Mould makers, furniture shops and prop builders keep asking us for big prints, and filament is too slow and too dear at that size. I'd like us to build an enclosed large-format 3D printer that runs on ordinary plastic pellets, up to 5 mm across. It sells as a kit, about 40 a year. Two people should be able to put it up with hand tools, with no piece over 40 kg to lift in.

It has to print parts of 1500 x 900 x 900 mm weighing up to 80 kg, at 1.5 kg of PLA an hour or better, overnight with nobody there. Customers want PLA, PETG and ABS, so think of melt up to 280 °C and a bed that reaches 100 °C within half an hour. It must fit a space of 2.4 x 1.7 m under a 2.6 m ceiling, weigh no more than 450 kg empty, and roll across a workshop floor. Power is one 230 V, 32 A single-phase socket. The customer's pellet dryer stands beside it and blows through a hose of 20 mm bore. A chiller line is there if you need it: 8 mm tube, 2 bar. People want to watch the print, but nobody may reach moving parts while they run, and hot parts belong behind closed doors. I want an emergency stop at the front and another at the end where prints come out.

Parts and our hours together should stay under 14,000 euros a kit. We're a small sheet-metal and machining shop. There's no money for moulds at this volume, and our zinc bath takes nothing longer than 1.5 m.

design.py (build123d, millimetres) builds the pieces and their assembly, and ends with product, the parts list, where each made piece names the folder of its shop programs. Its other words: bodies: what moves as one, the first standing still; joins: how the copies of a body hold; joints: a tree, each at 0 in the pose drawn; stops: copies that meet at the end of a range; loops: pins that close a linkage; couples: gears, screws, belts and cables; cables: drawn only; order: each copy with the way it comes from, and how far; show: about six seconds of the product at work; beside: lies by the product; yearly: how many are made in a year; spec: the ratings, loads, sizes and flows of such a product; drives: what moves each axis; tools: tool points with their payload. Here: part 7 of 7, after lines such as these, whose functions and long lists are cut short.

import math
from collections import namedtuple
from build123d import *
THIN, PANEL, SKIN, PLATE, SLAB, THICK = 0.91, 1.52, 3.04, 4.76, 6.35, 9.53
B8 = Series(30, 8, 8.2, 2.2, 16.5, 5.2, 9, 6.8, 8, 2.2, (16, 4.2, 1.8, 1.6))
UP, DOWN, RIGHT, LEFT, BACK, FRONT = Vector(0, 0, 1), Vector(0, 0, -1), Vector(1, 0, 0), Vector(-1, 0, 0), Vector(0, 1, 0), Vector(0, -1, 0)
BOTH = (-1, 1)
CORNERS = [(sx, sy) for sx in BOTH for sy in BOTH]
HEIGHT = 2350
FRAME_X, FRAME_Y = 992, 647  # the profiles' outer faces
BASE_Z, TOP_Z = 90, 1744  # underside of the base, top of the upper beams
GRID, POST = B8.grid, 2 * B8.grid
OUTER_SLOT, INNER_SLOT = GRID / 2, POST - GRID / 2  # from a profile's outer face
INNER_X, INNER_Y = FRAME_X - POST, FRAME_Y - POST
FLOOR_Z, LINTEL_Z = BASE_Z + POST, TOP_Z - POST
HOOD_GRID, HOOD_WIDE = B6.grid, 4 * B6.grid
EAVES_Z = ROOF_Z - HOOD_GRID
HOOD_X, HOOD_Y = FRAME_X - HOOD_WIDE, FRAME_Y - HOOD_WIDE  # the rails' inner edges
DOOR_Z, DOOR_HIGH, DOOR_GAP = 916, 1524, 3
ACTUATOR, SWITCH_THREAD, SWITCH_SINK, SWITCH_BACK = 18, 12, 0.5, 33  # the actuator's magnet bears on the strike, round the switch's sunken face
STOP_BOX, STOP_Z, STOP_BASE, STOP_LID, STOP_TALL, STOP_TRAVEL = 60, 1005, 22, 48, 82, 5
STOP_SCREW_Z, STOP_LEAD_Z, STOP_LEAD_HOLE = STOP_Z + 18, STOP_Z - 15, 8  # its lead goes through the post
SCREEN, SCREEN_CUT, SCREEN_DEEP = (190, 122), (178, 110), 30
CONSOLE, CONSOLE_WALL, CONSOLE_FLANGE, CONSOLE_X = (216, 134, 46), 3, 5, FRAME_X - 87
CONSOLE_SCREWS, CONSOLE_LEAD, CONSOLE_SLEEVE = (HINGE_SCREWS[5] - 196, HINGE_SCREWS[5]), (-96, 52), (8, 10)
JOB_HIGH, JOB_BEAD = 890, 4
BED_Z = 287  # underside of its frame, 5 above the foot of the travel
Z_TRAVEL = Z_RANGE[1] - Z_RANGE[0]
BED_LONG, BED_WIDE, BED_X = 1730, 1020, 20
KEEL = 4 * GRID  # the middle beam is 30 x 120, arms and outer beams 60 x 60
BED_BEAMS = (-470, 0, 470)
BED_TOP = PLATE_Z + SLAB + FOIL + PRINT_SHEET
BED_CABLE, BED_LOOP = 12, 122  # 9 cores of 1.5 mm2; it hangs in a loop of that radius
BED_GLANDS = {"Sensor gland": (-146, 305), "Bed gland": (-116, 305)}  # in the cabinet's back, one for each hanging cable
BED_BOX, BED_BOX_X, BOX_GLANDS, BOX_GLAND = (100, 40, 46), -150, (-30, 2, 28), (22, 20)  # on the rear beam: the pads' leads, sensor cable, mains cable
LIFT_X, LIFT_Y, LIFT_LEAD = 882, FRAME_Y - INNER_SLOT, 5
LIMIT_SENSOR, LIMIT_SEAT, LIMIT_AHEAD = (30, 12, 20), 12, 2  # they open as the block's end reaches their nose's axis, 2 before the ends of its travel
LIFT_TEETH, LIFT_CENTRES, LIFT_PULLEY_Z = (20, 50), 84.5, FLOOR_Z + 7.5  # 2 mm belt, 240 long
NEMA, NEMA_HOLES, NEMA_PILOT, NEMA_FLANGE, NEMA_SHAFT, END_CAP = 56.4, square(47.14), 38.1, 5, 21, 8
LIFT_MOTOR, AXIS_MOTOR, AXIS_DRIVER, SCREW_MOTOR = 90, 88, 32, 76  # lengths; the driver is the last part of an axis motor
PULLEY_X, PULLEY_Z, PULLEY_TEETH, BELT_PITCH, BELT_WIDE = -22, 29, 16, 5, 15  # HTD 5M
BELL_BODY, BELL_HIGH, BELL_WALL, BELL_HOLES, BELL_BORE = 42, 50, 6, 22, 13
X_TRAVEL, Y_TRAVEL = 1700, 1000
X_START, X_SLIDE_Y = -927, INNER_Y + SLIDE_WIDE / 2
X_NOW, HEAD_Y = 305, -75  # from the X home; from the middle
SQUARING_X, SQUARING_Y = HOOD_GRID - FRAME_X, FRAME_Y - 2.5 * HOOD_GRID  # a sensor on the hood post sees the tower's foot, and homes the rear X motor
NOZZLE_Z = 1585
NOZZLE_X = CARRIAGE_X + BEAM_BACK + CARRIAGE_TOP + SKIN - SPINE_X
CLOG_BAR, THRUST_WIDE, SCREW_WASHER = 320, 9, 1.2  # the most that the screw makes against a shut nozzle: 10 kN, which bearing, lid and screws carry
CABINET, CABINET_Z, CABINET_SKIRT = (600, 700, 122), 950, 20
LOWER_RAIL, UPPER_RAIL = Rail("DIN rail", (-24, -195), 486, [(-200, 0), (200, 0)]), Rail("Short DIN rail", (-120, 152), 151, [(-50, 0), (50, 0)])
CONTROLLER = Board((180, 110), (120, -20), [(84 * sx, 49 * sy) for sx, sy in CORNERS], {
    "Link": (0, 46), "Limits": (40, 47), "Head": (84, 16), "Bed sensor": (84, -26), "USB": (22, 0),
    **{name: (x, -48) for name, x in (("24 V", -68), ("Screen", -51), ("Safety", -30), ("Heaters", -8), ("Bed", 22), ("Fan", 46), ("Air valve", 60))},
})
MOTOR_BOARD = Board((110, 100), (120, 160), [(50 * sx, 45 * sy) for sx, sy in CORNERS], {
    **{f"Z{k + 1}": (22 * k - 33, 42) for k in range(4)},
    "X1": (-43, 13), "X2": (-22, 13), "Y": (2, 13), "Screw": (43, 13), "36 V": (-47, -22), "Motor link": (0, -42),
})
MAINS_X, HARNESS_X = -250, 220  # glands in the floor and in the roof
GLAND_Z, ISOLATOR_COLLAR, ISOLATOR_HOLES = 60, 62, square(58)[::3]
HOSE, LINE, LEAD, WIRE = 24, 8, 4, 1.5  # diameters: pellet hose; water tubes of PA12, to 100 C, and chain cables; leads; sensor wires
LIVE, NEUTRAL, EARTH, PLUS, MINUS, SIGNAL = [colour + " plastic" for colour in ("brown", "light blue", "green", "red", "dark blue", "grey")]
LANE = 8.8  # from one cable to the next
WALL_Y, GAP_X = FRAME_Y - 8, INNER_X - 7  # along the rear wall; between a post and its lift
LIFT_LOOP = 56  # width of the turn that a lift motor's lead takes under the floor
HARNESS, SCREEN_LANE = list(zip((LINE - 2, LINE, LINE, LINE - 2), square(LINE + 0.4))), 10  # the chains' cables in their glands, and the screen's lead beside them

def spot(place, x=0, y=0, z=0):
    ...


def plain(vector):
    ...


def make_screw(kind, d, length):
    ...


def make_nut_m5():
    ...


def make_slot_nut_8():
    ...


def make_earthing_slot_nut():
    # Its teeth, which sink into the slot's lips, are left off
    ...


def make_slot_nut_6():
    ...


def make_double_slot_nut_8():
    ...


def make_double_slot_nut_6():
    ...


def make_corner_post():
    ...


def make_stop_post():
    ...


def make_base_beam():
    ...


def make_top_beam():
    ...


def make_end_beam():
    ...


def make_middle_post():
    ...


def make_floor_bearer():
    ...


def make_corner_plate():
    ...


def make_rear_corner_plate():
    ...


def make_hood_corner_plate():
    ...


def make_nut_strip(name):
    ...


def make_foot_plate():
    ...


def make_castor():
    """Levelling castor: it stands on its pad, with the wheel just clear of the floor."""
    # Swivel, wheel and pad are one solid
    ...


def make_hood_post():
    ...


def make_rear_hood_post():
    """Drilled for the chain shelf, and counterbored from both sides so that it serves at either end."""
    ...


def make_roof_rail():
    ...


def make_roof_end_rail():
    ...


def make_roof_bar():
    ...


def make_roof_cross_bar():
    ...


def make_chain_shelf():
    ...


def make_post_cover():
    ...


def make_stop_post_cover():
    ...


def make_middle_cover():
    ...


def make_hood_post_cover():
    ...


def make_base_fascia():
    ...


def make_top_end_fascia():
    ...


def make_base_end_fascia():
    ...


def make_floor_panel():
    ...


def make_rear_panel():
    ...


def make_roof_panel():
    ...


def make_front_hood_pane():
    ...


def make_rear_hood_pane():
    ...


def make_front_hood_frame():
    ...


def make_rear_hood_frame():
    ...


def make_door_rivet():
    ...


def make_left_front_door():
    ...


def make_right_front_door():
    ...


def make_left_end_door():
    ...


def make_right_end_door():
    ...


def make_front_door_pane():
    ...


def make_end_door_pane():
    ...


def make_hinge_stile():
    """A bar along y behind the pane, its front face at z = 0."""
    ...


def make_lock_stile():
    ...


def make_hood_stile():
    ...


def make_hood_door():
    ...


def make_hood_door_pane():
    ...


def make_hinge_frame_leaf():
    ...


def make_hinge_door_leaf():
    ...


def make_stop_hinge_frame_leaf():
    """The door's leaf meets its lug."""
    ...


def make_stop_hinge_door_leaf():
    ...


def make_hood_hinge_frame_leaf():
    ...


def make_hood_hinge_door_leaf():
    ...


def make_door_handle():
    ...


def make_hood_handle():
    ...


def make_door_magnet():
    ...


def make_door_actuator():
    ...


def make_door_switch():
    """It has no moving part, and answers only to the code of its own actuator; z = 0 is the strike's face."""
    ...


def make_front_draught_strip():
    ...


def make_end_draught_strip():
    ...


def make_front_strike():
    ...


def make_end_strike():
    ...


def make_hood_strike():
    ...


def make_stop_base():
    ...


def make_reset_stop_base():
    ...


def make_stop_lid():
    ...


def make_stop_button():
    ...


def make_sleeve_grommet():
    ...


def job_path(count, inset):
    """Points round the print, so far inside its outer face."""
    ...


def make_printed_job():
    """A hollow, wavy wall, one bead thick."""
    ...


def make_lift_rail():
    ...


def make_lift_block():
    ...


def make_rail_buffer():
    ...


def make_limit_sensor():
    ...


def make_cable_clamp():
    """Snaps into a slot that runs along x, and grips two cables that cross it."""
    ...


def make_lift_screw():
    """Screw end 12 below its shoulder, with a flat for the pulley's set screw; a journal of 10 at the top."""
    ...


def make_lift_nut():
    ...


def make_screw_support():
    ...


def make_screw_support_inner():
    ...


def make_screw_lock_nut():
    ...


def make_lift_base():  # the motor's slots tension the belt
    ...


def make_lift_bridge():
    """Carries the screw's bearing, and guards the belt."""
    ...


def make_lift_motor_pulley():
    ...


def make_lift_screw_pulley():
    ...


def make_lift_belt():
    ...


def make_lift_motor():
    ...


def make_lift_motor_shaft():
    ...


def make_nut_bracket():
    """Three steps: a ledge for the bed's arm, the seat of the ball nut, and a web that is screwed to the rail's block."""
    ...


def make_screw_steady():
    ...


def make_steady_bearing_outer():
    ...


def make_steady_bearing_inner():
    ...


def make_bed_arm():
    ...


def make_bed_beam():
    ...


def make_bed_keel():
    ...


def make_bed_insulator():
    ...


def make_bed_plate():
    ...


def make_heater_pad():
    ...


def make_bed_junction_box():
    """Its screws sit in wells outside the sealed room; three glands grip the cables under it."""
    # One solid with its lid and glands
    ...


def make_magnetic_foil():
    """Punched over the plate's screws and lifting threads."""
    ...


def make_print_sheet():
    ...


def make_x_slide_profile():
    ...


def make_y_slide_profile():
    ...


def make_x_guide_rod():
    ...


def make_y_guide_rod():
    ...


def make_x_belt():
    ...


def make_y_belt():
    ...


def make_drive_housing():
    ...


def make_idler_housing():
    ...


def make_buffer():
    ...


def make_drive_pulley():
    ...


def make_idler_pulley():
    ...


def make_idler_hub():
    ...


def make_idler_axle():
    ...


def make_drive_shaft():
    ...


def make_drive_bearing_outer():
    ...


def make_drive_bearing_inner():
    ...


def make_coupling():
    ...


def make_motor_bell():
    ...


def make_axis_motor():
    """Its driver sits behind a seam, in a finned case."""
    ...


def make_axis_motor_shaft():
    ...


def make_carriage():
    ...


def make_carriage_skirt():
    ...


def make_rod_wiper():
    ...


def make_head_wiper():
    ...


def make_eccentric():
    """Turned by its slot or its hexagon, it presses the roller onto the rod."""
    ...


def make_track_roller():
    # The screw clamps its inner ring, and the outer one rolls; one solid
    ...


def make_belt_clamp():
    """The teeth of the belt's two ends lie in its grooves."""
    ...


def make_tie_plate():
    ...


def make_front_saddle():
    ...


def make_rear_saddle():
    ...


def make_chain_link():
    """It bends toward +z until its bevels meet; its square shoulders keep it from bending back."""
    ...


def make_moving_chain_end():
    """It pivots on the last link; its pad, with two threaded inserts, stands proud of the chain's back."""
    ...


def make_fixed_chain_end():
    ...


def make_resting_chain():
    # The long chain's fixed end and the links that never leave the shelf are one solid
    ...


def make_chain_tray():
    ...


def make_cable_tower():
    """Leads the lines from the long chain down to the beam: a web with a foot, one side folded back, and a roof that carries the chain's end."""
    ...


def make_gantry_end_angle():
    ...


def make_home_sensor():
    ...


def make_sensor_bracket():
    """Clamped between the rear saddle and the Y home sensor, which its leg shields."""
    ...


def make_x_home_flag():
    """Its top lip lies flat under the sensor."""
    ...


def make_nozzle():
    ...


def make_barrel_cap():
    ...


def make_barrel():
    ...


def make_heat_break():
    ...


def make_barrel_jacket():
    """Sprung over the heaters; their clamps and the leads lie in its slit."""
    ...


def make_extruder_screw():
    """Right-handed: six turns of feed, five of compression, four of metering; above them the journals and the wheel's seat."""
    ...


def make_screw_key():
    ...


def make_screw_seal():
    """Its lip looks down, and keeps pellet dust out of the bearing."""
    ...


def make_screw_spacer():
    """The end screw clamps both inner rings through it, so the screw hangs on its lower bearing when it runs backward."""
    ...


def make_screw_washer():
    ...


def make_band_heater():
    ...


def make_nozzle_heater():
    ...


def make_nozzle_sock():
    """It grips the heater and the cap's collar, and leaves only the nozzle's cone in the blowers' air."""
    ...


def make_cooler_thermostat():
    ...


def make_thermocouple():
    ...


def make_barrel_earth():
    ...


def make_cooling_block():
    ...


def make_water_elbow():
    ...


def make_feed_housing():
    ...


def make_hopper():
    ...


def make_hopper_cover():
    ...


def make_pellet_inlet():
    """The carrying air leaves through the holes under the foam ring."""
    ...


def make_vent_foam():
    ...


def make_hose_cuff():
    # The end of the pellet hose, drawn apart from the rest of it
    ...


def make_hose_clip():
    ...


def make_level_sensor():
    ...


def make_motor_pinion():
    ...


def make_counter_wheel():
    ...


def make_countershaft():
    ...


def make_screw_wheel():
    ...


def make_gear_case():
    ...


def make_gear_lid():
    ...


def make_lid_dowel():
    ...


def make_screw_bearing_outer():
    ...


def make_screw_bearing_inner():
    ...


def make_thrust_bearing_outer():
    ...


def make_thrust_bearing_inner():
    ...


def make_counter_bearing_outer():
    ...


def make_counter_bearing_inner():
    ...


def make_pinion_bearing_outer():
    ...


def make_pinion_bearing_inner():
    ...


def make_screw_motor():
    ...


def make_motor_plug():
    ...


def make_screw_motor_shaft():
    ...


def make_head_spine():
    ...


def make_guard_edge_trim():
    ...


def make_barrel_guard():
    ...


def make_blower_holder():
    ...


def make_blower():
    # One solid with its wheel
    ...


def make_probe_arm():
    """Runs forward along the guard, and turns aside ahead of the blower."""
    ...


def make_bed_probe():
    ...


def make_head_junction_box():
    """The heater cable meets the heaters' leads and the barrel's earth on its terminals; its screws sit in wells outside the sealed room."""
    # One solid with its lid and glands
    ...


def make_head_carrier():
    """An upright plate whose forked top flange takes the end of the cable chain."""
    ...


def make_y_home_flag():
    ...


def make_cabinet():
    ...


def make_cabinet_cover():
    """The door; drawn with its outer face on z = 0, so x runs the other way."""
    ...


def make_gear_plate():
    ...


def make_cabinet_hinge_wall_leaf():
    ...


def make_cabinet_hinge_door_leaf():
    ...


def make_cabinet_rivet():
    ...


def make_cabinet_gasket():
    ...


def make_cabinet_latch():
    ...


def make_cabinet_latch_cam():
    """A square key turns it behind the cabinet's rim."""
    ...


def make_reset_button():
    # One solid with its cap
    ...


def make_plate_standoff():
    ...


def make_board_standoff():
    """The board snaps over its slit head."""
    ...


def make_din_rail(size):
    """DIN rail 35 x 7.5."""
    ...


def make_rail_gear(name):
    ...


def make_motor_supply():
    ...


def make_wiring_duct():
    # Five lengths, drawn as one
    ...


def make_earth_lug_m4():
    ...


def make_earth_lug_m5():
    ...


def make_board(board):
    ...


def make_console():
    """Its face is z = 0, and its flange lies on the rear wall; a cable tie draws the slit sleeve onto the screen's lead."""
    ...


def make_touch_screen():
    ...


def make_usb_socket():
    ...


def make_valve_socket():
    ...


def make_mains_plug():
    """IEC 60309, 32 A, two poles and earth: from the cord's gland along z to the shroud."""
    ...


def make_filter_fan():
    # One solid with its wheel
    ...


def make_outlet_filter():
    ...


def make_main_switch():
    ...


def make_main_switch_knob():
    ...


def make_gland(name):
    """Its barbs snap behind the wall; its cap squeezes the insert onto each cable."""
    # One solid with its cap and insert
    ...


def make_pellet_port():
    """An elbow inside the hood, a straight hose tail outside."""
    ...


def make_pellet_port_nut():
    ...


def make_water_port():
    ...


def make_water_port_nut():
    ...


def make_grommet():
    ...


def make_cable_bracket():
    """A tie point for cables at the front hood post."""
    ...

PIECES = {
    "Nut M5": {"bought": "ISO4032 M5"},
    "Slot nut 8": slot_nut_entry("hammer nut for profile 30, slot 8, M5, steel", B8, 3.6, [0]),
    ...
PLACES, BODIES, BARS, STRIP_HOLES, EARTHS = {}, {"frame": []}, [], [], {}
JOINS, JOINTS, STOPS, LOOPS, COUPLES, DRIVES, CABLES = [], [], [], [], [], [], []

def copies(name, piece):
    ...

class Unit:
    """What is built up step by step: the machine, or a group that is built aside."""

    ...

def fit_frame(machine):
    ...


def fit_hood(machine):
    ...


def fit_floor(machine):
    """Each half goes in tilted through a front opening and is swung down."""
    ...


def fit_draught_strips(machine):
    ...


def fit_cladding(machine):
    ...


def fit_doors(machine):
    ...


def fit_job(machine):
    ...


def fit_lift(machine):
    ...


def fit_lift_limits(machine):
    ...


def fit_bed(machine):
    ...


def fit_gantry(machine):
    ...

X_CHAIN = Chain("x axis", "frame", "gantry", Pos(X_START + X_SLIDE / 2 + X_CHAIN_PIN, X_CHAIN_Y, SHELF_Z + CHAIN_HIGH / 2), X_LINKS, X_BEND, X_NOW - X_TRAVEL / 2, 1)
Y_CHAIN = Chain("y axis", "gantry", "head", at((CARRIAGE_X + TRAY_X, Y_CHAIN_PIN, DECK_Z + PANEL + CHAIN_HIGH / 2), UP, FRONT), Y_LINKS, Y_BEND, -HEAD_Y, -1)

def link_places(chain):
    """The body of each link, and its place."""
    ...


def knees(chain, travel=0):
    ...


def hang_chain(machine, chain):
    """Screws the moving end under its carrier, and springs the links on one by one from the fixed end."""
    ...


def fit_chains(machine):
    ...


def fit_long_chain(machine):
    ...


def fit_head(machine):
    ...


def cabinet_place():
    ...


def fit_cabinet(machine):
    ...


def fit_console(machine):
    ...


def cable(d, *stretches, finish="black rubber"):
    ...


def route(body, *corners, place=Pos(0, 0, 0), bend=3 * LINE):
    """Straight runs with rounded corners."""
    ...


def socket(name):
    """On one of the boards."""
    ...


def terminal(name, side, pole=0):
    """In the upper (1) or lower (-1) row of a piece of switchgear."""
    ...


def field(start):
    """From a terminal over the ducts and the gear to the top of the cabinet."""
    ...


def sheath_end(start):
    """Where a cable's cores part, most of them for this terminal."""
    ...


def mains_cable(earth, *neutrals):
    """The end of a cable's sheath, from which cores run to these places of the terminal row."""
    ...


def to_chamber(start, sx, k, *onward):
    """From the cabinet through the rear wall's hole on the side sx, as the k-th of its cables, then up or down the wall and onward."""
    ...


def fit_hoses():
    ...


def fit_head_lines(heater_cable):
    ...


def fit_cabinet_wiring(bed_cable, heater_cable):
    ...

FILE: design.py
def fit_interlock_leads():
    """On each side the lead parts at the rear corner: down the post's slot to the end doors, up to the hood's, and under the upper beams to the front door."""
    backs, side = [spot(place, z=LEAD - SWITCH_BACK) for place in PLACES["Door switch"]], SWITCH_THREAD / 2
    for sx in BOTH:
        z, x, slot, sunk = LINTEL_Z - 24, sx * (INNER_X + 6), sx * (FRAME_X - INNER_SLOT), B8.knee
        front, *ends = [p for p in backs if p.X * sx > 0 and p.Z < TOP_Z]
        hood = [p for p in backs if p.X * sx > 0 and p.Z > TOP_Z]
        splice, floor = (x, INNER_Y - 45, LINTEL_Z - LEAD), FLOOR_Z + PANEL + LEAD / 2
        cable(LEAD, to_chamber(terminal("Safety relay", 1, 2 + (sx < 0)), sx, 8, (sx * GAP_X, WALL_Y, z), (sx * GAP_X, INNER_Y - 15, z), splice))
        drop = [(slot, INNER_Y + sunk, LINTEL_Z - LEAD), (slot, INNER_Y + sunk, floor), (slot, 110, floor)]
        rise = [(sx * (INNER_X - 3), INNER_Y - 25, LINTEL_Z - LEAD), (sx * (INNER_X - 3), INNER_Y - 25, TOP_Z + 3), (sx * (FRAME_X - 17), HOOD_Y - 5, TOP_Z + 3)]
        rise += [(sx * (FRAME_X - 17), HOOD_Y - 5, EAVES_Z - 8), *[(sx * (FRAME_X - 30), y, EAVES_Z - 8) for y in (HOOD_Y - 60, 110)]]
        for run, pair in ((drop, ends), (rise, hood)):
            near, far = sorted(pair, key=lambda p: -p.Y)
            cable(LEAD, route("frame", splice, *run, near + BACK * 30, near + BACK * side, bend=3 * LEAD))
            cable(LEAD, route("frame", near + FRONT * side, far + BACK * side))
        y, post = OUTER_SLOT - FRAME_Y, sx * (GRID - sunk)
        corner = [(x, 40 - INNER_Y, LINTEL_Z - 9), (sx * GAP_X, 15 - INNER_Y, LINTEL_Z - LEAD), (sx * GAP_X, y, LINTEL_Z - LEAD), (post, y, LINTEL_Z - LEAD)]
        down = [(post, y, DOOR_Z + 110), (sx * (GRID + LEAD), y, DOOR_Z + 85), (sx * (GRID + LEAD), y + 25, DOOR_Z + 55)]
        cable(LEAD, route("frame", splice, (x, INNER_Y - 90, LINTEL_Z - 9), *corner, *down, front + UP * 25, front + UP * side, bend=3 * LEAD))


def fit_screen_lead():
    """Out with the harness, over the cabinet's roof and along the rear wall."""
    wall, console, roof, z = cabinet_place(), PLACES["Console"][0], CABINET[1] / 2, GLAND_Z - SCREEN_LANE
    out = [*field(socket("Screen")), (HARNESS_X, roof - 45, z), (HARNESS_X, roof + 48, z), (HARNESS_X - 40, roof + 48, 20)]
    out += [(x, roof + LEAD / 2, 2 * LEAD) for x in (HARNESS_X - 100, -CABINET[0] / 2)]
    (u, v), back = CONSOLE_LEAD, -CONSOLE[2]
    inside = [(u, v, back - 40), (u, v, back + 28), (u, v - 26, back + 28), (u, v - 26, back + 6), (u + 30, v - 26, back + 6), (u + 45, v - 26, -SCREEN_DEEP)]
    cable(LEAD, route("frame", *[spot(wall, *p) for p in out], *[spot(console, *p) for p in inside], bend=3 * LEAD), finish=SIGNAL)


def fit_stop_leads():
    """Along the base, up a post's slot, and through its sleeve into the box."""
    slot_x, slot_y, sill = FRAME_X - OUTER_SLOT, FRAME_Y - OUTER_SLOT, FLOOR_Z + 4
    front = [(GAP_X, WALL_Y, sill + 20), (GAP_X, INNER_Y - 35, sill + 20), (slot_x - 15, INNER_Y - 60, sill), (slot_x, INNER_Y - 100, sill), (slot_x, -INNER_Y - 3, sill)]
    for k, (run, out, inward) in enumerate(((front, FRONT, LEFT), ([(INNER_X + 3, slot_y, sill + 28)], RIGHT, FRONT))):
        hole = Vector(*run[-1][:2], STOP_LEAD_Z)
        wall = hole + out * (POST + SKIN - 3)
        contact = wall + out * (STOP_LID - 14) + inward * (GRID - OUTER_SLOT) + UP * (STOP_Z - STOP_LEAD_Z)
        into_box = route("frame", hole + DOWN * 20, hole, wall + out * 12, contact, bend=8)
        start = terminal("Safety relay", 1, k)
        cable(LEAD, to_chamber(sheath_end(start) if out == RIGHT else start, 1, 2 + k, *run, hole + DOWN * 30), into_box)
        if out == RIGHT:  # two of its cores go on to the reset button
            cable(LEAD - 2, route("frame", contact, *[spot(PLACES["Reset button"][0], z=z) for z in (-20, -12)], bend=6), finish=SIGNAL)


def fit_x_motor_cables():
    """In the slots of the middle post and under the upper beams to the corners, and from there up to the motors."""
    slot_x, slot_y, sunk, d = OUTER_SLOT - FRAME_X, FRAME_Y - OUTER_SLOT, B8.knee, LINE - 2
    for k, (name, sy) in enumerate((("X2", 1), ("X1", -1))):
        x, z, under = sunk - GRID - d * k, LINTEL_Z + sunk - d * k, LINTEL_Z - d - LANE * k
        run = [(x, slot_y, CABINET_Z + 360), (x, slot_y, under - 20), (x - 50, slot_y, z), (90 - GAP_X, slot_y, z), (-GAP_X, slot_y, under), (-GAP_X, INNER_Y - 20, under)]
        if sy < 0:
            across = [(slot_x, INNER_Y - 70, under), (slot_x, INNER_Y - 130, LINTEL_Z + sunk)]
            run += across + [(u, -v, w) for u, v, w in across[::-1]] + [(-INNER_X, 20 - INNER_Y, under)]
        plug = Vector(X_START + PULLEY_X + NEMA / 2, sy * (INNER_Y - BELL_HIGH - AXIS_MOTOR + AXIS_DRIVER / 2), TOP_Z + PULLEY_Z - 15)  # under the path of the Y home flag
        rise = [["frame", plain(plug + (3 * d, 0, -3 * d)), plain(UP)], ["frame", plain(plug), plain(LEFT)]]
        cable(d, to_chamber(socket(name), -1, 6 + k, *run), rise, finish=SIGNAL)


def fit_bed_lines(bed_cable):
    """Mains and sensor cable each hang between two glands of their own, in a loop that rolls up by half the bed's travel; drawn at its lowest."""
    wall, box, under = cabinet_place(), PLACES["Bed junction box"][0], BED_Z - 12
    splice, *glands = [spot(box, x, BED_BOX[1] / 2, BED_BOX[2] / 2) for x in BOX_GLANDS]
    level = splice.Z - BOX_GLAND[1]
    for d, start, gland, (u, v) in zip((LINE - 2, BED_CABLE), (socket("Bed sensor"), bed_cable), glands, BED_GLANDS.values()):
        leg = Vector(-u, FRAME_Y - 75, level)
        inside = [spot(wall, *point) for point in (*field(start), (u, v, GLAND_Z + 25 * (d < BED_CABLE)))]
        lowest = Vector((leg.X + gland.X) / 2, (leg.Y + gland.Y) / 2, level - BED_LOOP - (d < BED_CABLE) * 11)
        loop = [["frame", plain(lowest), plain(Vector(gland.X - leg.X, gland.Y - leg.Y).normalized())]]
        cable(d, route("frame", *inside, (leg.X, leg.Y, CABINET_Z + v), leg, bend=45), loop, route("bed", (gland.X, gland.Y, level), gland))
    behind = [splice, (splice.X, splice.Y, under), (splice.X, BED_BEAMS[2] - 60, under)]
    for place in PLACES["Heater pad"]:
        pad = spot(place, z=-7)
        past_keel = [(splice.X, y, under - KEEL + POST) for y in (GRID, -GRID)] * (pad.Y < 0)
        cable(LEAD + 1, route("bed", *behind, *past_keel, (pad.X, pad.Y, under), pad))
    lug_end, beyond = EARTHS["bed"]
    cable(LEAD, route("bed", *behind, (beyond.X, beyond.Y, under), beyond, lug_end, bend=3 * LEAD), finish=EARTH)


def fit_lines():
    bed_cable, heater_cable = mains_cable(2, 6, 7, 8, 9), mains_cable(3, 5)
    fit_hoses()
    fit_head_lines(heater_cable)
    for number, (sx, sy) in enumerate(CORNERS, 1):
        k, y = int(sy > 0), sy * (LIFT_Y - LIFT_CENTRES)
        sill, low = FLOOR_Z + 6 + LANE * k, BASE_Z + 2 + LANE * k
        down = [(sx * GAP_X, WALL_Y, sill), (sx * GAP_X, INNER_Y - 12 - LANE * k, sill), (sx * GAP_X, INNER_Y - 12 - LANE * k, low)]
        face, past = LIFT_X - NEMA / 2, y - sy * LIFT_LOOP  # the lead leaves the motor inward, where it has room to bend
        loop = [(sx * u, v, low) for u, v in ((GAP_X, past), (face - LIFT_LOOP, past), (face - LIFT_LOOP, y), (face, y))]
        cable(LINE, to_chamber(socket(f"Z{number}"), sx, k, *down, *loop))
    fit_x_motor_cables()
    fit_bed_lines(bed_cable)
    lug_end, beyond = EARTHS["frame"]
    cable(LEAD, to_chamber(terminal("Terminal row", 1, 1), 1, 5, tuple(beyond + UP * 20), lug_end), finish=EARTH)

    low, high = [spot(place, s * LIMIT_SENSOR[0] / 2, 0, LIMIT_SEAT) for place, s in zip(PLACES["Limit sensor"], (1, -1))]
    splice = (high.X, high.Y, CABINET_Z + 250)
    cable(LEAD, to_chamber(socket("Limits"), -1, 2, splice))
    for end in (low, high):
        cable(LEAD, route("frame", splice, end))
    end, slot = spot(PLACES["Limit sensor"][2], LIMIT_SENSOR[0] / 2, 0, LEAD), (SQUARING_X - 3, SQUARING_Y - HOOD_GRID)
    rise = [(high.X + 12, high.Y, high.Z - 60), (high.X + 12, high.Y, LINTEL_Z - 32), (-GAP_X, INNER_Y + 15, LINTEL_Z - 32), (3 - INNER_X, INNER_Y - 19, LINTEL_Z - 32)]
    rise += [(3 - INNER_X, INNER_Y - 19, TOP_Z + 3), (slot[0] + 8, slot[1], TOP_Z + 3), (*slot, TOP_Z + 12), (*slot, end.Z - 8)]
    cable(LEAD - 1, route("frame", splice, *rise, end, bend=9))

    fit_screen_lead()
    fit_stop_leads()
    fit_interlock_leads()
    fit_cabinet_wiring(bed_cable, heater_cable)


MACHINE = Unit("machine")
fit_frame(MACHINE)
fit_lift(MACHINE)
fit_lift_limits(MACHINE)
fit_floor(MACHINE)
fit_bed(MACHINE)
fit_gantry(MACHINE)
fit_chains(MACHINE)
fit_head(MACHINE)
hang_chain(MACHINE, Y_CHAIN)
fit_hood(MACHINE)
fit_long_chain(MACHINE)
fit_draught_strips(MACHINE)
fit_cladding(MACHINE)
fit_cabinet(MACHINE)
fit_console(MACHINE)
fit_job(MACHINE)
fit_doors(MACHINE)
fit_lines()

if __name__ == "__main__":
    assembly = Compound(children=[
        *copies("Nut M5", make_nut_m5()),  # Nut M5
        *copies("Slot nut 8", make_slot_nut_8()),  # Slot nut 8
        *copies("Slot nut 6", make_slot_nut_6()),  # Slot nut 6
        *copies("Double slot nut 8", make_double_slot_nut_8()),  # Double slot nut 8
        *copies("Double slot nut 6", make_double_slot_nut_6()),  # Double slot nut 6
        *copies("Corner post", make_corner_post()),  # Corner post
        *copies("Stop post", make_stop_post()),  # Stop post
        *copies("Base beam", make_base_beam()),  # Base beam
        *copies("Top beam", make_top_beam()),  # Top beam
        *copies("End beam", make_end_beam()),  # End beam
        *copies("Middle post", make_middle_post()),  # Middle post
        *copies("Floor bearer", make_floor_bearer()),  # Floor bearer
        *copies("Hood post", make_hood_post()),  # Hood post
        *copies("Rear hood post", make_rear_hood_post()),  # Rear hood post
        *copies("Roof rail", make_roof_rail()),  # Roof rail
        *copies("Roof end rail", make_roof_end_rail()),  # Roof end rail
        *copies("Roof bar", make_roof_bar()),  # Roof bar
        *copies("Roof cross bar", make_roof_cross_bar()),  # Roof cross bar
        *copies("Chain shelf", make_chain_shelf()),  # Chain shelf
        *copies("Corner plate", make_corner_plate()),  # Corner plate
        *copies("Rear corner plate", make_rear_corner_plate()),  # Rear corner plate
        *copies("Hood corner plate", make_hood_corner_plate()),  # Hood corner plate
        *copies("Foot plate", make_foot_plate()),  # Foot plate
        *copies("Castor", make_castor()),  # Castor
        *copies("Post cover", make_post_cover()),  # Post cover
        *copies("Stop post cover", make_stop_post_cover()),  # Stop post cover
        *copies("Middle cover", make_middle_cover()),  # Middle cover
        *copies("Hood post cover", make_hood_post_cover()),  # Hood post cover
        *copies("Base fascia", make_base_fascia()),  # Base fascia
        *copies("Top end fascia", make_top_end_fascia()),  # Top end fascia
        *copies("Base end fascia", make_base_end_fascia()),  # Base end fascia
        *copies("Floor panel", make_floor_panel()),  # Floor panel
        *copies("Rear panel", make_rear_panel()),  # Rear panel
        *copies("Roof panel", make_roof_panel()),  # Roof panel
        *copies("Front hood frame", make_front_hood_frame()),  # Front hood frame
        *copies("Rear hood frame", make_rear_hood_frame()),  # Rear hood frame
        *copies("Left front door", make_left_front_door()),  # Left front door
        *copies("Right front door", make_right_front_door()),  # Right front door
        *copies("Left end door", make_left_end_door()),  # Left end door
        *copies("Right end door", make_right_end_door()),  # Right end door
        *copies("Hood door", make_hood_door()),  # Hood door
        *copies("Front hood pane", make_front_hood_pane()),  # Front hood pane
        *copies("Rear hood pane", make_rear_hood_pane()),  # Rear hood pane
        *copies("Front door pane", make_front_door_pane()),  # Front door pane
        *copies("End door pane", make_end_door_pane()),  # End door pane
        *copies("Hood door pane", make_hood_door_pane()),  # Hood door pane
        *copies("Hinge stile", make_hinge_stile()),  # Hinge stile
        *copies("Lock stile", make_lock_stile()),  # Lock stile
        *copies("Hood stile", make_hood_stile()),  # Hood stile
        *copies("Front strike", make_front_strike()),  # Front strike
        *copies("End strike", make_end_strike()),  # End strike
        *copies("Hood strike", make_hood_strike()),  # Hood strike
        *copies("Post nut strip", make_nut_strip("Post nut strip")),  # Post nut strip
        *copies("Beam nut strip", make_nut_strip("Beam nut strip")),  # Beam nut strip
        *copies("End nut strip", make_nut_strip("End nut strip")),  # End nut strip
        *copies("Hinge nut strip", make_nut_strip("Hinge nut strip")),  # Hinge nut strip
        *copies("Tie nut strip", make_nut_strip("Tie nut strip")),  # Tie nut strip
        *copies("Lift nut strip", make_nut_strip("Lift nut strip")),  # Lift nut strip
        *copies("Rail nut strip", make_nut_strip("Rail nut strip")),  # Rail nut strip
        *copies("Bed nut strip", make_nut_strip("Bed nut strip")),  # Bed nut strip
        *copies("Arm nut strip", make_nut_strip("Arm nut strip")),  # Arm nut strip
        *copies("Cabinet nut strip", make_nut_strip("Cabinet nut strip")),  # Cabinet nut strip
        *copies("Slide nut strip", make_nut_strip("Slide nut strip")),  # Slide nut strip
        *copies("Hood nut strip", make_nut_strip("Hood nut strip")),  # Hood nut strip
        *copies("Roof nut strip", make_nut_strip("Roof nut strip")),  # Roof nut strip
        *copies("Eaves nut strip", make_nut_strip("Eaves nut strip")),  # Eaves nut strip
        *copies("Front draught strip", make_front_draught_strip()),  # Front draught strip
        *copies("End draught strip", make_end_draught_strip()),  # End draught strip
        *copies("Sleeve grommet", make_sleeve_grommet()),  # Sleeve grommet
        *copies("Door rivet", make_door_rivet()),  # Door rivet
        *copies("Hinge frame leaf", make_hinge_frame_leaf()),  # Hinge frame leaf
        *copies("Hinge door leaf", make_hinge_door_leaf()),  # Hinge door leaf
        *copies("Stop hinge frame leaf", make_stop_hinge_frame_leaf()),  # Stop hinge frame leaf
        *copies("Stop hinge door leaf", make_stop_hinge_door_leaf()),  # Stop hinge door leaf
        *copies("Hood hinge frame leaf", make_hood_hinge_frame_leaf()),  # Hood hinge frame leaf
        *copies("Hood hinge door leaf", make_hood_hinge_door_leaf()),  # Hood hinge door leaf
        *copies("Door handle", make_door_handle()),  # Door handle
        *copies("Hood handle", make_hood_handle()),  # Hood handle
        *copies("Door magnet", make_door_magnet()),  # Door magnet
        *copies("Door actuator", make_door_actuator()),  # Door actuator
        *copies("Door switch", make_door_switch()),  # Door switch
        *copies("Stop base", make_stop_base()),  # Stop base
        *copies("Reset stop base", make_reset_stop_base()),  # Reset stop base
        *copies("Reset button", make_reset_button()),  # Reset button
        *copies("Stop lid", make_stop_lid()),  # Stop lid
        *copies("Stop button", make_stop_button()),  # Stop button
        *copies("Printed job", make_printed_job()),  # Printed job
        *copies("Bed arm", make_bed_arm()),  # Bed arm
        *copies("Bed beam", make_bed_beam()),  # Bed beam
        *copies("Bed keel", make_bed_keel()),  # Bed keel
        *copies("Bed junction box", make_bed_junction_box()),  # Bed junction box
        *copies("Lift base", make_lift_base()),  # Lift base
        *copies("Lift bridge", make_lift_bridge()),  # Lift bridge
        *copies("Nut bracket", make_nut_bracket()),  # Nut bracket
        *copies("Screw steady", make_screw_steady()),  # Screw steady
        *copies("Rail buffer", make_rail_buffer()),  # Rail buffer
        *copies("Limit sensor", make_limit_sensor()),  # Limit sensor
        *copies("Cable clamp", make_cable_clamp()),  # Cable clamp
        *copies("Bed insulator", make_bed_insulator()),  # Bed insulator
        *copies("Bed plate", make_bed_plate()),  # Bed plate
        *copies("Print sheet", make_print_sheet()),  # Print sheet
        *copies("Heater pad", make_heater_pad()),  # Heater pad
        *copies("Magnetic foil", make_magnetic_foil()),  # Magnetic foil
        *copies("Lift rail", make_lift_rail()),  # Lift rail
        *copies("Lift block", make_lift_block()),  # Lift block
        *copies("Lift screw", make_lift_screw()),  # Lift screw
        *copies("Lift nut", make_lift_nut()),  # Lift nut
        *copies("Screw support", make_screw_support()),  # Screw support
        *copies("Screw support inner", make_screw_support_inner()),  # Screw support inner
        *copies("Screw lock nut", make_screw_lock_nut()),  # Screw lock nut
        *copies("Steady bearing outer", make_steady_bearing_outer()),  # Steady bearing outer
        *copies("Steady bearing inner", make_steady_bearing_inner()),  # Steady bearing inner
        *copies("Lift motor pulley", make_lift_motor_pulley()),  # Lift motor pulley
        *copies("Lift screw pulley", make_lift_screw_pulley()),  # Lift screw pulley
        *copies("Lift belt", make_lift_belt()),  # Lift belt
        *copies("Lift motor", make_lift_motor()),  # Lift motor
        *copies("Lift motor shaft", make_lift_motor_shaft()),  # Lift motor shaft
        *copies("X slide profile", make_x_slide_profile()),  # X slide profile
        *copies("Y slide profile", make_y_slide_profile()),  # Y slide profile
        *copies("Drive housing", make_drive_housing()),  # Drive housing
        *copies("Idler housing", make_idler_housing()),  # Idler housing
        *copies("Motor bell", make_motor_bell()),  # Motor bell
        *copies("Carriage", make_carriage()),  # Carriage
        *copies("Tie plate", make_tie_plate()),  # Tie plate
        *copies("Front saddle", make_front_saddle()),  # Front saddle
        *copies("Rear saddle", make_rear_saddle()),  # Rear saddle
        *copies("Belt clamp", make_belt_clamp()),  # Belt clamp
        *copies("Carriage skirt", make_carriage_skirt()),  # Carriage skirt
        *copies("Rod wiper", make_rod_wiper()),  # Rod wiper
        *copies("Head wiper", make_head_wiper()),  # Head wiper
        *copies("Drive shaft", make_drive_shaft()),  # Drive shaft
        *copies("Idler axle", make_idler_axle()),  # Idler axle
        *copies("Eccentric", make_eccentric()),  # Eccentric
        *copies("X guide rod", make_x_guide_rod()),  # X guide rod
        *copies("Y guide rod", make_y_guide_rod()),  # Y guide rod
        *copies("X belt", make_x_belt()),  # X belt
        *copies("Y belt", make_y_belt()),  # Y belt
        *copies("Buffer", make_buffer()),  # Buffer
        *copies("Drive pulley", make_drive_pulley()),  # Drive pulley
        *copies("Idler pulley", make_idler_pulley()),  # Idler pulley
        *copies("Idler hub", make_idler_hub()),  # Idler hub
        *copies("Drive bearing outer", make_drive_bearing_outer()),  # Drive bearing outer
        *copies("Drive bearing inner", make_drive_bearing_inner()),  # Drive bearing inner
        *copies("Coupling", make_coupling()),  # Coupling
        *copies("Axis motor", make_axis_motor()),  # Axis motor
        *copies("Axis motor shaft", make_axis_motor_shaft()),  # Axis motor shaft
        *copies("Track roller", make_track_roller()),  # Track roller
        *copies("Cable tower", make_cable_tower()),  # Cable tower
        *copies("Gantry end angle", make_gantry_end_angle()),  # Gantry end angle
        *copies("X home flag", make_x_home_flag()),  # X home flag
        *copies("Chain tray", make_chain_tray()),  # Chain tray
        *copies("Sensor bracket", make_sensor_bracket()),  # Sensor bracket
        *copies("Chain link", make_chain_link()),  # Chain link
        *copies("Resting chain", make_resting_chain()),  # Resting chain
        *copies("Fixed chain end", make_fixed_chain_end()),  # Fixed chain end
        *copies("Moving chain end", make_moving_chain_end()),  # Moving chain end
        *copies("Home sensor", make_home_sensor()),  # Home sensor
        *copies("Feed housing", make_feed_housing()),  # Feed housing
        *copies("Gear case", make_gear_case()),  # Gear case
        *copies("Gear lid", make_gear_lid()),  # Gear lid
        *copies("Lid dowel", make_lid_dowel()),  # Lid dowel
        *copies("Head spine", make_head_spine()),  # Head spine
        *copies("Motor pinion", make_motor_pinion()),  # Motor pinion
        *copies("Counter wheel", make_counter_wheel()),  # Counter wheel
        *copies("Countershaft", make_countershaft()),  # Countershaft
        *copies("Screw wheel", make_screw_wheel()),  # Screw wheel
        *copies("Barrel guard", make_barrel_guard()),  # Barrel guard
        *copies("Guard edge trim", make_guard_edge_trim()),  # Guard edge trim
        *copies("Hopper cover", make_hopper_cover()),  # Hopper cover
        *copies("Blower holder", make_blower_holder()),  # Blower holder
        *copies("Probe arm", make_probe_arm()),  # Probe arm
        *copies("Head carrier", make_head_carrier()),  # Head carrier
        *copies("Y home flag", make_y_home_flag()),  # Y home flag
        *copies("Nozzle", make_nozzle()),  # Nozzle
        *copies("Barrel cap", make_barrel_cap()),  # Barrel cap
        *copies("Barrel", make_barrel()),  # Barrel
        *copies("Barrel jacket", make_barrel_jacket()),  # Barrel jacket
        *copies("Motor plug", make_motor_plug()),  # Motor plug
        *copies("Extruder screw", make_extruder_screw()),  # Extruder screw
        *copies("Heat break", make_heat_break()),  # Heat break
        *copies("Cooling block", make_cooling_block()),  # Cooling block
        *copies("Hopper", make_hopper()),  # Hopper
        *copies("Pellet inlet", make_pellet_inlet()),  # Pellet inlet
        *copies("Screw key", make_screw_key()),  # Screw key
        *copies("Screw washer", make_screw_washer()),  # Screw washer
        *copies("Band heater", make_band_heater()),  # Band heater

        *copies("Nozzle heater", make_nozzle_heater()),  # Nozzle heater
        *copies("Nozzle sock", make_nozzle_sock()),  # Nozzle sock
        *copies("Cooler thermostat", make_cooler_thermostat()),  # Cooler thermostat
        *copies("Head junction box", make_head_junction_box()),  # Head junction box
        *copies("Thermocouple", make_thermocouple()),  # Thermocouple
        *copies("Barrel earth", make_barrel_earth()),  # Barrel earth
        *copies("Screw seal", make_screw_seal()),  # Screw seal
        *copies("Water elbow", make_water_elbow()),  # Water elbow
        *copies("Vent foam", make_vent_foam()),  # Vent foam
        *copies("Hose cuff", make_hose_cuff()),  # Hose cuff
        *copies("Hose clip", make_hose_clip()),  # Hose clip
        *copies("Level sensor", make_level_sensor()),  # Level sensor
        *copies("Screw bearing outer", make_screw_bearing_outer()),  # Screw bearing outer
        *copies("Screw bearing inner", make_screw_bearing_inner()),  # Screw bearing inner
        *copies("Counter bearing outer", make_counter_bearing_outer()),  # Counter bearing outer
        *copies("Counter bearing inner", make_counter_bearing_inner()),  # Counter bearing inner
        *copies("Pinion bearing outer", make_pinion_bearing_outer()),  # Pinion bearing outer
        *copies("Pinion bearing inner", make_pinion_bearing_inner()),  # Pinion bearing inner
        *copies("Screw spacer", make_screw_spacer()),  # Screw spacer
        *copies("Thrust bearing outer", make_thrust_bearing_outer()),  # Thrust bearing outer
        *copies("Thrust bearing inner", make_thrust_bearing_inner()),  # Thrust bearing inner
        *copies("Screw motor", make_screw_motor()),  # Screw motor
        *copies("Screw motor shaft", make_screw_motor_shaft()),  # Screw motor shaft
        *copies("Blower", make_blower()),  # Blower
        *copies("Bed probe", make_bed_probe()),  # Bed probe
        *copies("Cabinet", make_cabinet()),  # Cabinet
        *copies("Cabinet cover", make_cabinet_cover()),  # Cabinet cover
        *copies("Cable bracket", make_cable_bracket()),  # Cable bracket
        *copies("Gear plate", make_gear_plate()),  # Gear plate
        *copies("Controller board", make_board(CONTROLLER)),  # Controller board
        *copies("Motor board", make_board(MOTOR_BOARD)),  # Motor board
        *copies("Cabinet hinge wall leaf", make_cabinet_hinge_wall_leaf()),  # Cabinet hinge wall leaf
        *copies("Cabinet hinge door leaf", make_cabinet_hinge_door_leaf()),  # Cabinet hinge door leaf
        *copies("Cabinet rivet", make_cabinet_rivet()),  # Cabinet rivet
        *copies("Cabinet gasket", make_cabinet_gasket()),  # Cabinet gasket
        *copies("Cabinet latch", make_cabinet_latch()),  # Cabinet latch
        *copies("Cabinet latch cam", make_cabinet_latch_cam()),  # Cabinet latch cam
        *copies("Earthing slot nut", make_earthing_slot_nut()),  # Earthing slot nut
        *copies("Plate standoff", make_plate_standoff()),  # Plate standoff
        *copies("Board standoff", make_board_standoff()),  # Board standoff
        *copies("Grommet", make_grommet()),  # Grommet
        *copies("DIN rail", make_din_rail(LOWER_RAIL)),  # DIN rail
        *copies("Short DIN rail", make_din_rail(UPPER_RAIL)),  # Short DIN rail
        *copies("Terminal row", make_rail_gear("Terminal row")),  # Terminal row
        *copies("Residual breaker", make_rail_gear("Residual breaker")),  # Residual breaker
        *copies("Bed breaker", make_rail_gear("Bed breaker")),  # Bed breaker
        *copies("Head breaker", make_rail_gear("Head breaker")),  # Head breaker
        *copies("Supply breaker", make_rail_gear("Supply breaker")),  # Supply breaker
        *copies("Wiring duct", make_wiring_duct()),  # Wiring duct
        *copies("Earth lug M4", make_earth_lug_m4()),  # Earth lug M4
        *copies("Earth lug M5", make_earth_lug_m5()),  # Earth lug M5
        *copies("Contactor", make_rail_gear("Contactor")),  # Contactor
        *copies("Second contactor", make_rail_gear("Second contactor")),  # Second contactor
        *copies("Motor contactor", make_rail_gear("Motor contactor")),  # Motor contactor
        *copies("Second motor contactor", make_rail_gear("Second motor contactor")),  # Second motor contactor
        *copies("Temperature limiter", make_rail_gear("Temperature limiter")),  # Temperature limiter
        *copies("Safety relay", make_rail_gear("Safety relay")),  # Safety relay
        *copies("Bed relay", make_rail_gear("Bed relay")),  # Bed relay
        *copies("Heater relays", make_rail_gear("Heater relays")),  # Heater relays
        *copies("Control supply", make_rail_gear("Control supply")),  # Control supply
        *copies("Motor supply", make_motor_supply()),  # Motor supply
        *copies("Touch screen", make_touch_screen()),  # Touch screen
        *copies("Console", make_console()),  # Console
        *copies("USB socket", make_usb_socket()),  # USB socket
        *copies("Valve socket", make_valve_socket()),  # Valve socket
        *copies("Mains plug", make_mains_plug()),  # Mains plug
        *copies("Filter fan", make_filter_fan()),  # Filter fan
        *copies("Outlet filter", make_outlet_filter()),  # Outlet filter
        *copies("Main switch", make_main_switch()),  # Main switch
        *copies("Main switch knob", make_main_switch_knob()),  # Main switch knob
        *copies("Cable gland", make_gland("Cable gland")),  # Cable gland
        *copies("Harness gland", make_gland("Harness gland")),  # Harness gland
        *copies("Hood gland", make_gland("Hood gland")),  # Hood gland
        *copies("Bed gland", make_gland("Bed gland")),  # Bed gland
        *copies("Sensor gland", make_gland("Sensor gland")),  # Sensor gland
        *copies("Pellet port", make_pellet_port()),  # Pellet port
        *copies("Pellet port nut", make_pellet_port_nut()),  # Pellet port nut
        *copies("Water port", make_water_port()),  # Water port
        *copies("Water port nut", make_water_port_nut()),  # Water port nut
        *copies("Button screw M3x6", make_screw("Button", 3, 6)),  # Button screw M3x6
        *copies("Button screw M3x8", make_screw("Button", 3, 8)),  # Button screw M3x8
        *copies("Button screw M3x12", make_screw("Button", 3, 12)),  # Button screw M3x12
        *copies("Button screw M3x16", make_screw("Button", 3, 16)),  # Button screw M3x16
        *copies("Button screw M4x6", make_screw("Button", 4, 6)),  # Button screw M4x6
        *copies("Button screw M4x8", make_screw("Button", 4, 8)),  # Button screw M4x8
        *copies("Button screw M4x12", make_screw("Button", 4, 12)),  # Button screw M4x12
        *copies("Button screw M4x25", make_screw("Button", 4, 25)),  # Button screw M4x25
        *copies("Button screw M5x6", make_screw("Button", 5, 6)),  # Button screw M5x6
        *copies("Button screw M5x8", make_screw("Button", 5, 8)),  # Button screw M5x8
        *copies("Button screw M5x10", make_screw("Button", 5, 10)),  # Button screw M5x10
        *copies("Button screw M5x12", make_screw("Button", 5, 12)),  # Button screw M5x12
        *copies("Button screw M5x16", make_screw("Button", 5, 16)),  # Button screw M5x16
        *copies("Button screw M5x20", make_screw("Button", 5, 20)),  # Button screw M5x20
        *copies("Button screw M5x25", make_screw("Button", 5, 25)),  # Button screw M5x25
        *copies("Button screw M6x20", make_screw("Button", 6, 20)),  # Button screw M6x20
        *copies("Button screw M8x20", make_screw("Button", 8, 20)),  # Button screw M8x20
        *copies("Cap screw M3x10", make_screw("Cap", 3, 10)),  # Cap screw M3x10
        *copies("Cap screw M3x20", make_screw("Cap", 3, 20)),  # Cap screw M3x20
        *copies("Cap screw M3x12", make_screw("Cap", 3, 12)),  # Cap screw M3x12
        *copies("Cap screw M4x12", make_screw("Cap", 4, 12)),  # Cap screw M4x12
        *copies("Cap screw M4x16", make_screw("Cap", 4, 16)),  # Cap screw M4x16
        *copies("Cap screw M4x25", make_screw("Cap", 4, 25)),  # Cap screw M4x25
        *copies("Cap screw M4x30", make_screw("Cap", 4, 30)),  # Cap screw M4x30
        *copies("Cap screw M4x40", make_screw("Cap", 4, 40)),  # Cap screw M4x40
        *copies("Cap screw M5x6", make_screw("Cap", 5, 6)),  # Cap screw M5x6
        *copies("Cap screw M5x8", make_screw("Cap", 5, 8)),  # Cap screw M5x8
        *copies("Cap screw M5x10", make_screw("Cap", 5, 10)),  # Cap screw M5x10
        *copies("Cap screw M5x12", make_screw("Cap", 5, 12)),  # Cap screw M5x12
        *copies("Cap screw M5x16", make_screw("Cap", 5, 16)),  # Cap screw M5x16
        *copies("Cap screw M5x20", make_screw("Cap", 5, 20)),  # Cap screw M5x20
        *copies("Cap screw M5x25", make_screw("Cap", 5, 25)),  # Cap screw M5x25
        *copies("Cap screw M5x35", make_screw("Cap", 5, 35)),  # Cap screw M5x35
        *copies("Cap screw M5x45", make_screw("Cap", 5, 45)),  # Cap screw M5x45
        *copies("Cap screw M5x85", make_screw("Cap", 5, 85)),  # Cap screw M5x85
        *copies("Countersunk screw M4x12", make_screw("Countersunk", 4, 12)),  # Countersunk screw M4x12
        *copies("Countersunk screw M4x16", make_screw("Countersunk", 4, 16)),  # Countersunk screw M4x16
        *copies("Countersunk screw M5x12", make_screw("Countersunk", 5, 12)),  # Countersunk screw M5x12
        *copies("Countersunk screw M5x16", make_screw("Countersunk", 5, 16)),  # Countersunk screw M5x16
        *copies("Countersunk screw M5x20", make_screw("Countersunk", 5, 20)),  # Countersunk screw M5x20
        *copies("Countersunk screw M8x25", make_screw("Countersunk", 8, 25)),  # Countersunk screw M8x25
        *copies("Set screw M4x5", make_screw("Set", 4, 5)),  # Set screw M4x5
        *copies("Set screw M4x6", make_screw("Set", 4, 6)),  # Set screw M4x6
        *copies("Set screw M4x8", make_screw("Set", 4, 8)),  # Set screw M4x8
        *copies("Set screw M6x6", make_screw("Set", 6, 6)),  # Set screw M6x6
    ])

LAYER = 2  # the nozzle lays a bead of 4 x 2
PRINT_LIFT = NOZZLE_Z - LAYER - BED_TOP - JOB_HIGH


def move_to(point, lift, turn, seconds):
    """The nozzle goes over a point, and the chains roll with the axes."""
    move = {"x axis": point.X - NOZZLE_X, "y axis": point.Y - HEAD_Y, "z axis": lift, "screw": turn}
    for chain in (X_CHAIN, Y_CHAIN):
        move.update({name: knee - drawn for name, knee, drawn in zip(link_places(chain), knees(chain, move[chain.axis]), knees(chain))})
    return {"move": {name: round(value, 5) for name, value in move.items()}, "seconds": seconds, "steady": True}


def last_layer(steps=80, approach=8, turn=30):
    """The bed rises, the head goes once round the print while its screw turns, and both go back."""
    park, (start, *onward) = Vector(NOZZLE_X, HEAD_Y), job_path(steps, JOB_BEAD / 2)
    way_in = [(park + (start - park) * k / approach, PRINT_LIFT * k / approach) for k in range(approach + 1)]
    moves = [move_to(point, lift, 0, 0.1) for point, lift in way_in[1:]]
    moves += [move_to(point, PRINT_LIFT, turn * k, 0.05) for k, point in enumerate([*onward, start], 1)]
    return moves + [move_to(point, lift, turn * steps, 0.1) for point, lift in way_in[-2::-1]]


product = {
    "name": "Large-format pellet 3D printer",
    "yearly": 40,
    "pieces": {name: entry if "bought" in entry else {"folder": name.lower().replace(" ", "_"), **entry} for name, entry in PIECES.items()},
    "bodies": BODIES,
    "joins": JOINS,
    "joints": JOINTS,
    "stops": STOPS,
    "loops": LOOPS,
    "couples": COUPLES,
    "drives": DRIVES,
    "beside": ["Mains plug-1"],
    "tools": [
        {"on": "Bed plate-1", "at": [BED_X, 0, BED_TOP], "payload_kg": 100},
        {"on": "Nozzle-1", "at": [NOZZLE_X, HEAD_Y, NOZZLE_Z], "payload_kg": 0.2},  # the pellets and melt in the head
    ],
    # Supplies
    #   230 V 32 A: mains plug and cord, main switch, residual breaker C32; breakers B8 for each zone of the bed, B6 for the head, and D10, which holds 100 A of inrush, for both supplies
    #   36 V 16.6 A: motor supply, behind both contactors and both motor contactors, to the motor board, which has a fuse for each motor
    #   24 V 4.2 A: control supply, ahead of the contactors, to the controller; a ribbon cable takes its signals, and 24 V for the motors' encoders, to the motor board
    #   Earth: terminal row, which bonds rail and gear plate; a clamp and a wire each to cabinet, door, motor supply, frame, gantry, bed plate and barrel
    #   Pellets, blown by a venturi that runs on 6 bar, and cooling water at 2 bar: from a store and a chiller that stand apart, to the ports in the hood
    # Loads
    #   2 X motors, 36 V 3 A, drivers on their backs: sockets X1 and X2 of the motor board, cables along the upper beams
    #   Y motor, 36 V 3 A, and 2 home sensors, 24 V: socket Y, one cable through the long chain
    #   4 lift motors, 36 V 2 A, with brakes that close without current: sockets Z1 to Z4, cables along the base
    #   2 limit sensors of the lift and the rear X home sensor, 24 V: socket Limits, a lead along the rear wall
    #   Screw motor, 36 V 2.8 A: the driver on the motor board, socket Screw, a cable through both chains
    #   3 band heaters, 230 V 1.5 A each, and the nozzle heater, 0.35 A, in three zones: both contactors, heater relays; a cable with earth through both chains to the head's junction box
    #   These heaters' own 4 thermocouples: through the signal cable to the temperature limiter, which drops both contactors at 530 C or if one breaks;
    #     the controller drops the second contactor as soon as a zone of barrel or bed runs 20 K over its setting
    #   Cooler thermostat, 24 V: through the signal cable, in the limiter's loop; without cooling water it drops both contactors at 50 C
    #   3 thermocouples of the zones, bed probe, level sensor, 4 blowers of 24 V 4 W: socket Head, the signal cable through both chains
    #   4 heater pads, 230 V 5.2 A each, with thermal fuses: both contactors, then for each a pole of the bed breaker, a channel of the bed relay,
    #     and a live and a neutral of 1.5 mm2 in the hanging cable, with earth, to the junction box
    #   Their 4 thermistors: a hanging cable of their own to socket Bed sensor
    #   2 emergency stops, 24 V: the safety relay drops both contactors; 10 coded door switches in series: it drops both motor contactors,
    #     while the heat stays on and the encoders keep their count; leads in the profiles' slots
    #   Reset button, 24 V: nothing comes back on until it is pressed, nor if a contactor has welded
    #   Touch screen, 24 V: socket Screen, a lead along the rear wall to the console
    #   Filter fan, 24 V: socket Fan; the store's air valve, 24 V, plugs into the cabinet's floor, from socket Air valve
    #   Jobs: from the USB socket in the door, by its lead to socket USB, onto the memory card of the controller
    "cables": CABLES,
    "order": MACHINE.steps,
    "show": last_layer() + [{"move": {"left front door": 95, "right front door": 95}, "seconds": 1}],
    "spec": {
        "size": [2100, 1530, HEIGHT],
        "grams": 350000,
        "volts": 230,
        "watts": 6600,
        "hot": {**{f"Band heater-{k}": 500 for k in range(1, 4)}, "Nozzle heater-1": 500, **{f"Heater pad-{k}": 120 for k in range(1, 5)}},
        "mates": [
            ["Corner post-1", "slot B8"], ["Roof bar-1", "slot B6"], ["Motor bell-1", "NEMA 23 mount"], ["Gear case-1", "NEMA 23 mount"],
            ["Cooling block-1", "G1/8 port"], ["Lift rail-1", "rail 15"], ["Nut bracket-1", "square block 15 table"], ["Nut bracket-1", "nut housing 16"],
            ["Screw steady-1", "housing seat 6000"], ["Screw wheel-1", "keyed hub 12"], ["Water port-1", "push-in 8"],
        ],
        "work": [
            {"drive": name, "by": "motor", "out": name, "travel": travel, "newtons": newtons, "rated": rated}
            for name, travel, newtons, rated in (("x axis", X_TRAVEL, 40, 90), ("y axis", Y_TRAVEL, 20, 45), ("z axis", Z_TRAVEL, 1000, 2900))
        ],
        "loads": [
            {"on": "Bed plate-1", "newtons": 1000, "way": [0, 0, -1]},
            {"joint": "screw", "newton_metres": 11},
            {"in": "Barrel-1", "bar": CLOG_BAR},
        ],
        "flows": [
            {"of": "water", "bar": 2, "bore": 4, **{end: plain(spot(elbow, 12, 0, 13)) for end, elbow in zip(("in", "out"), PLACES["Water elbow"])}},
        ],
    },
}
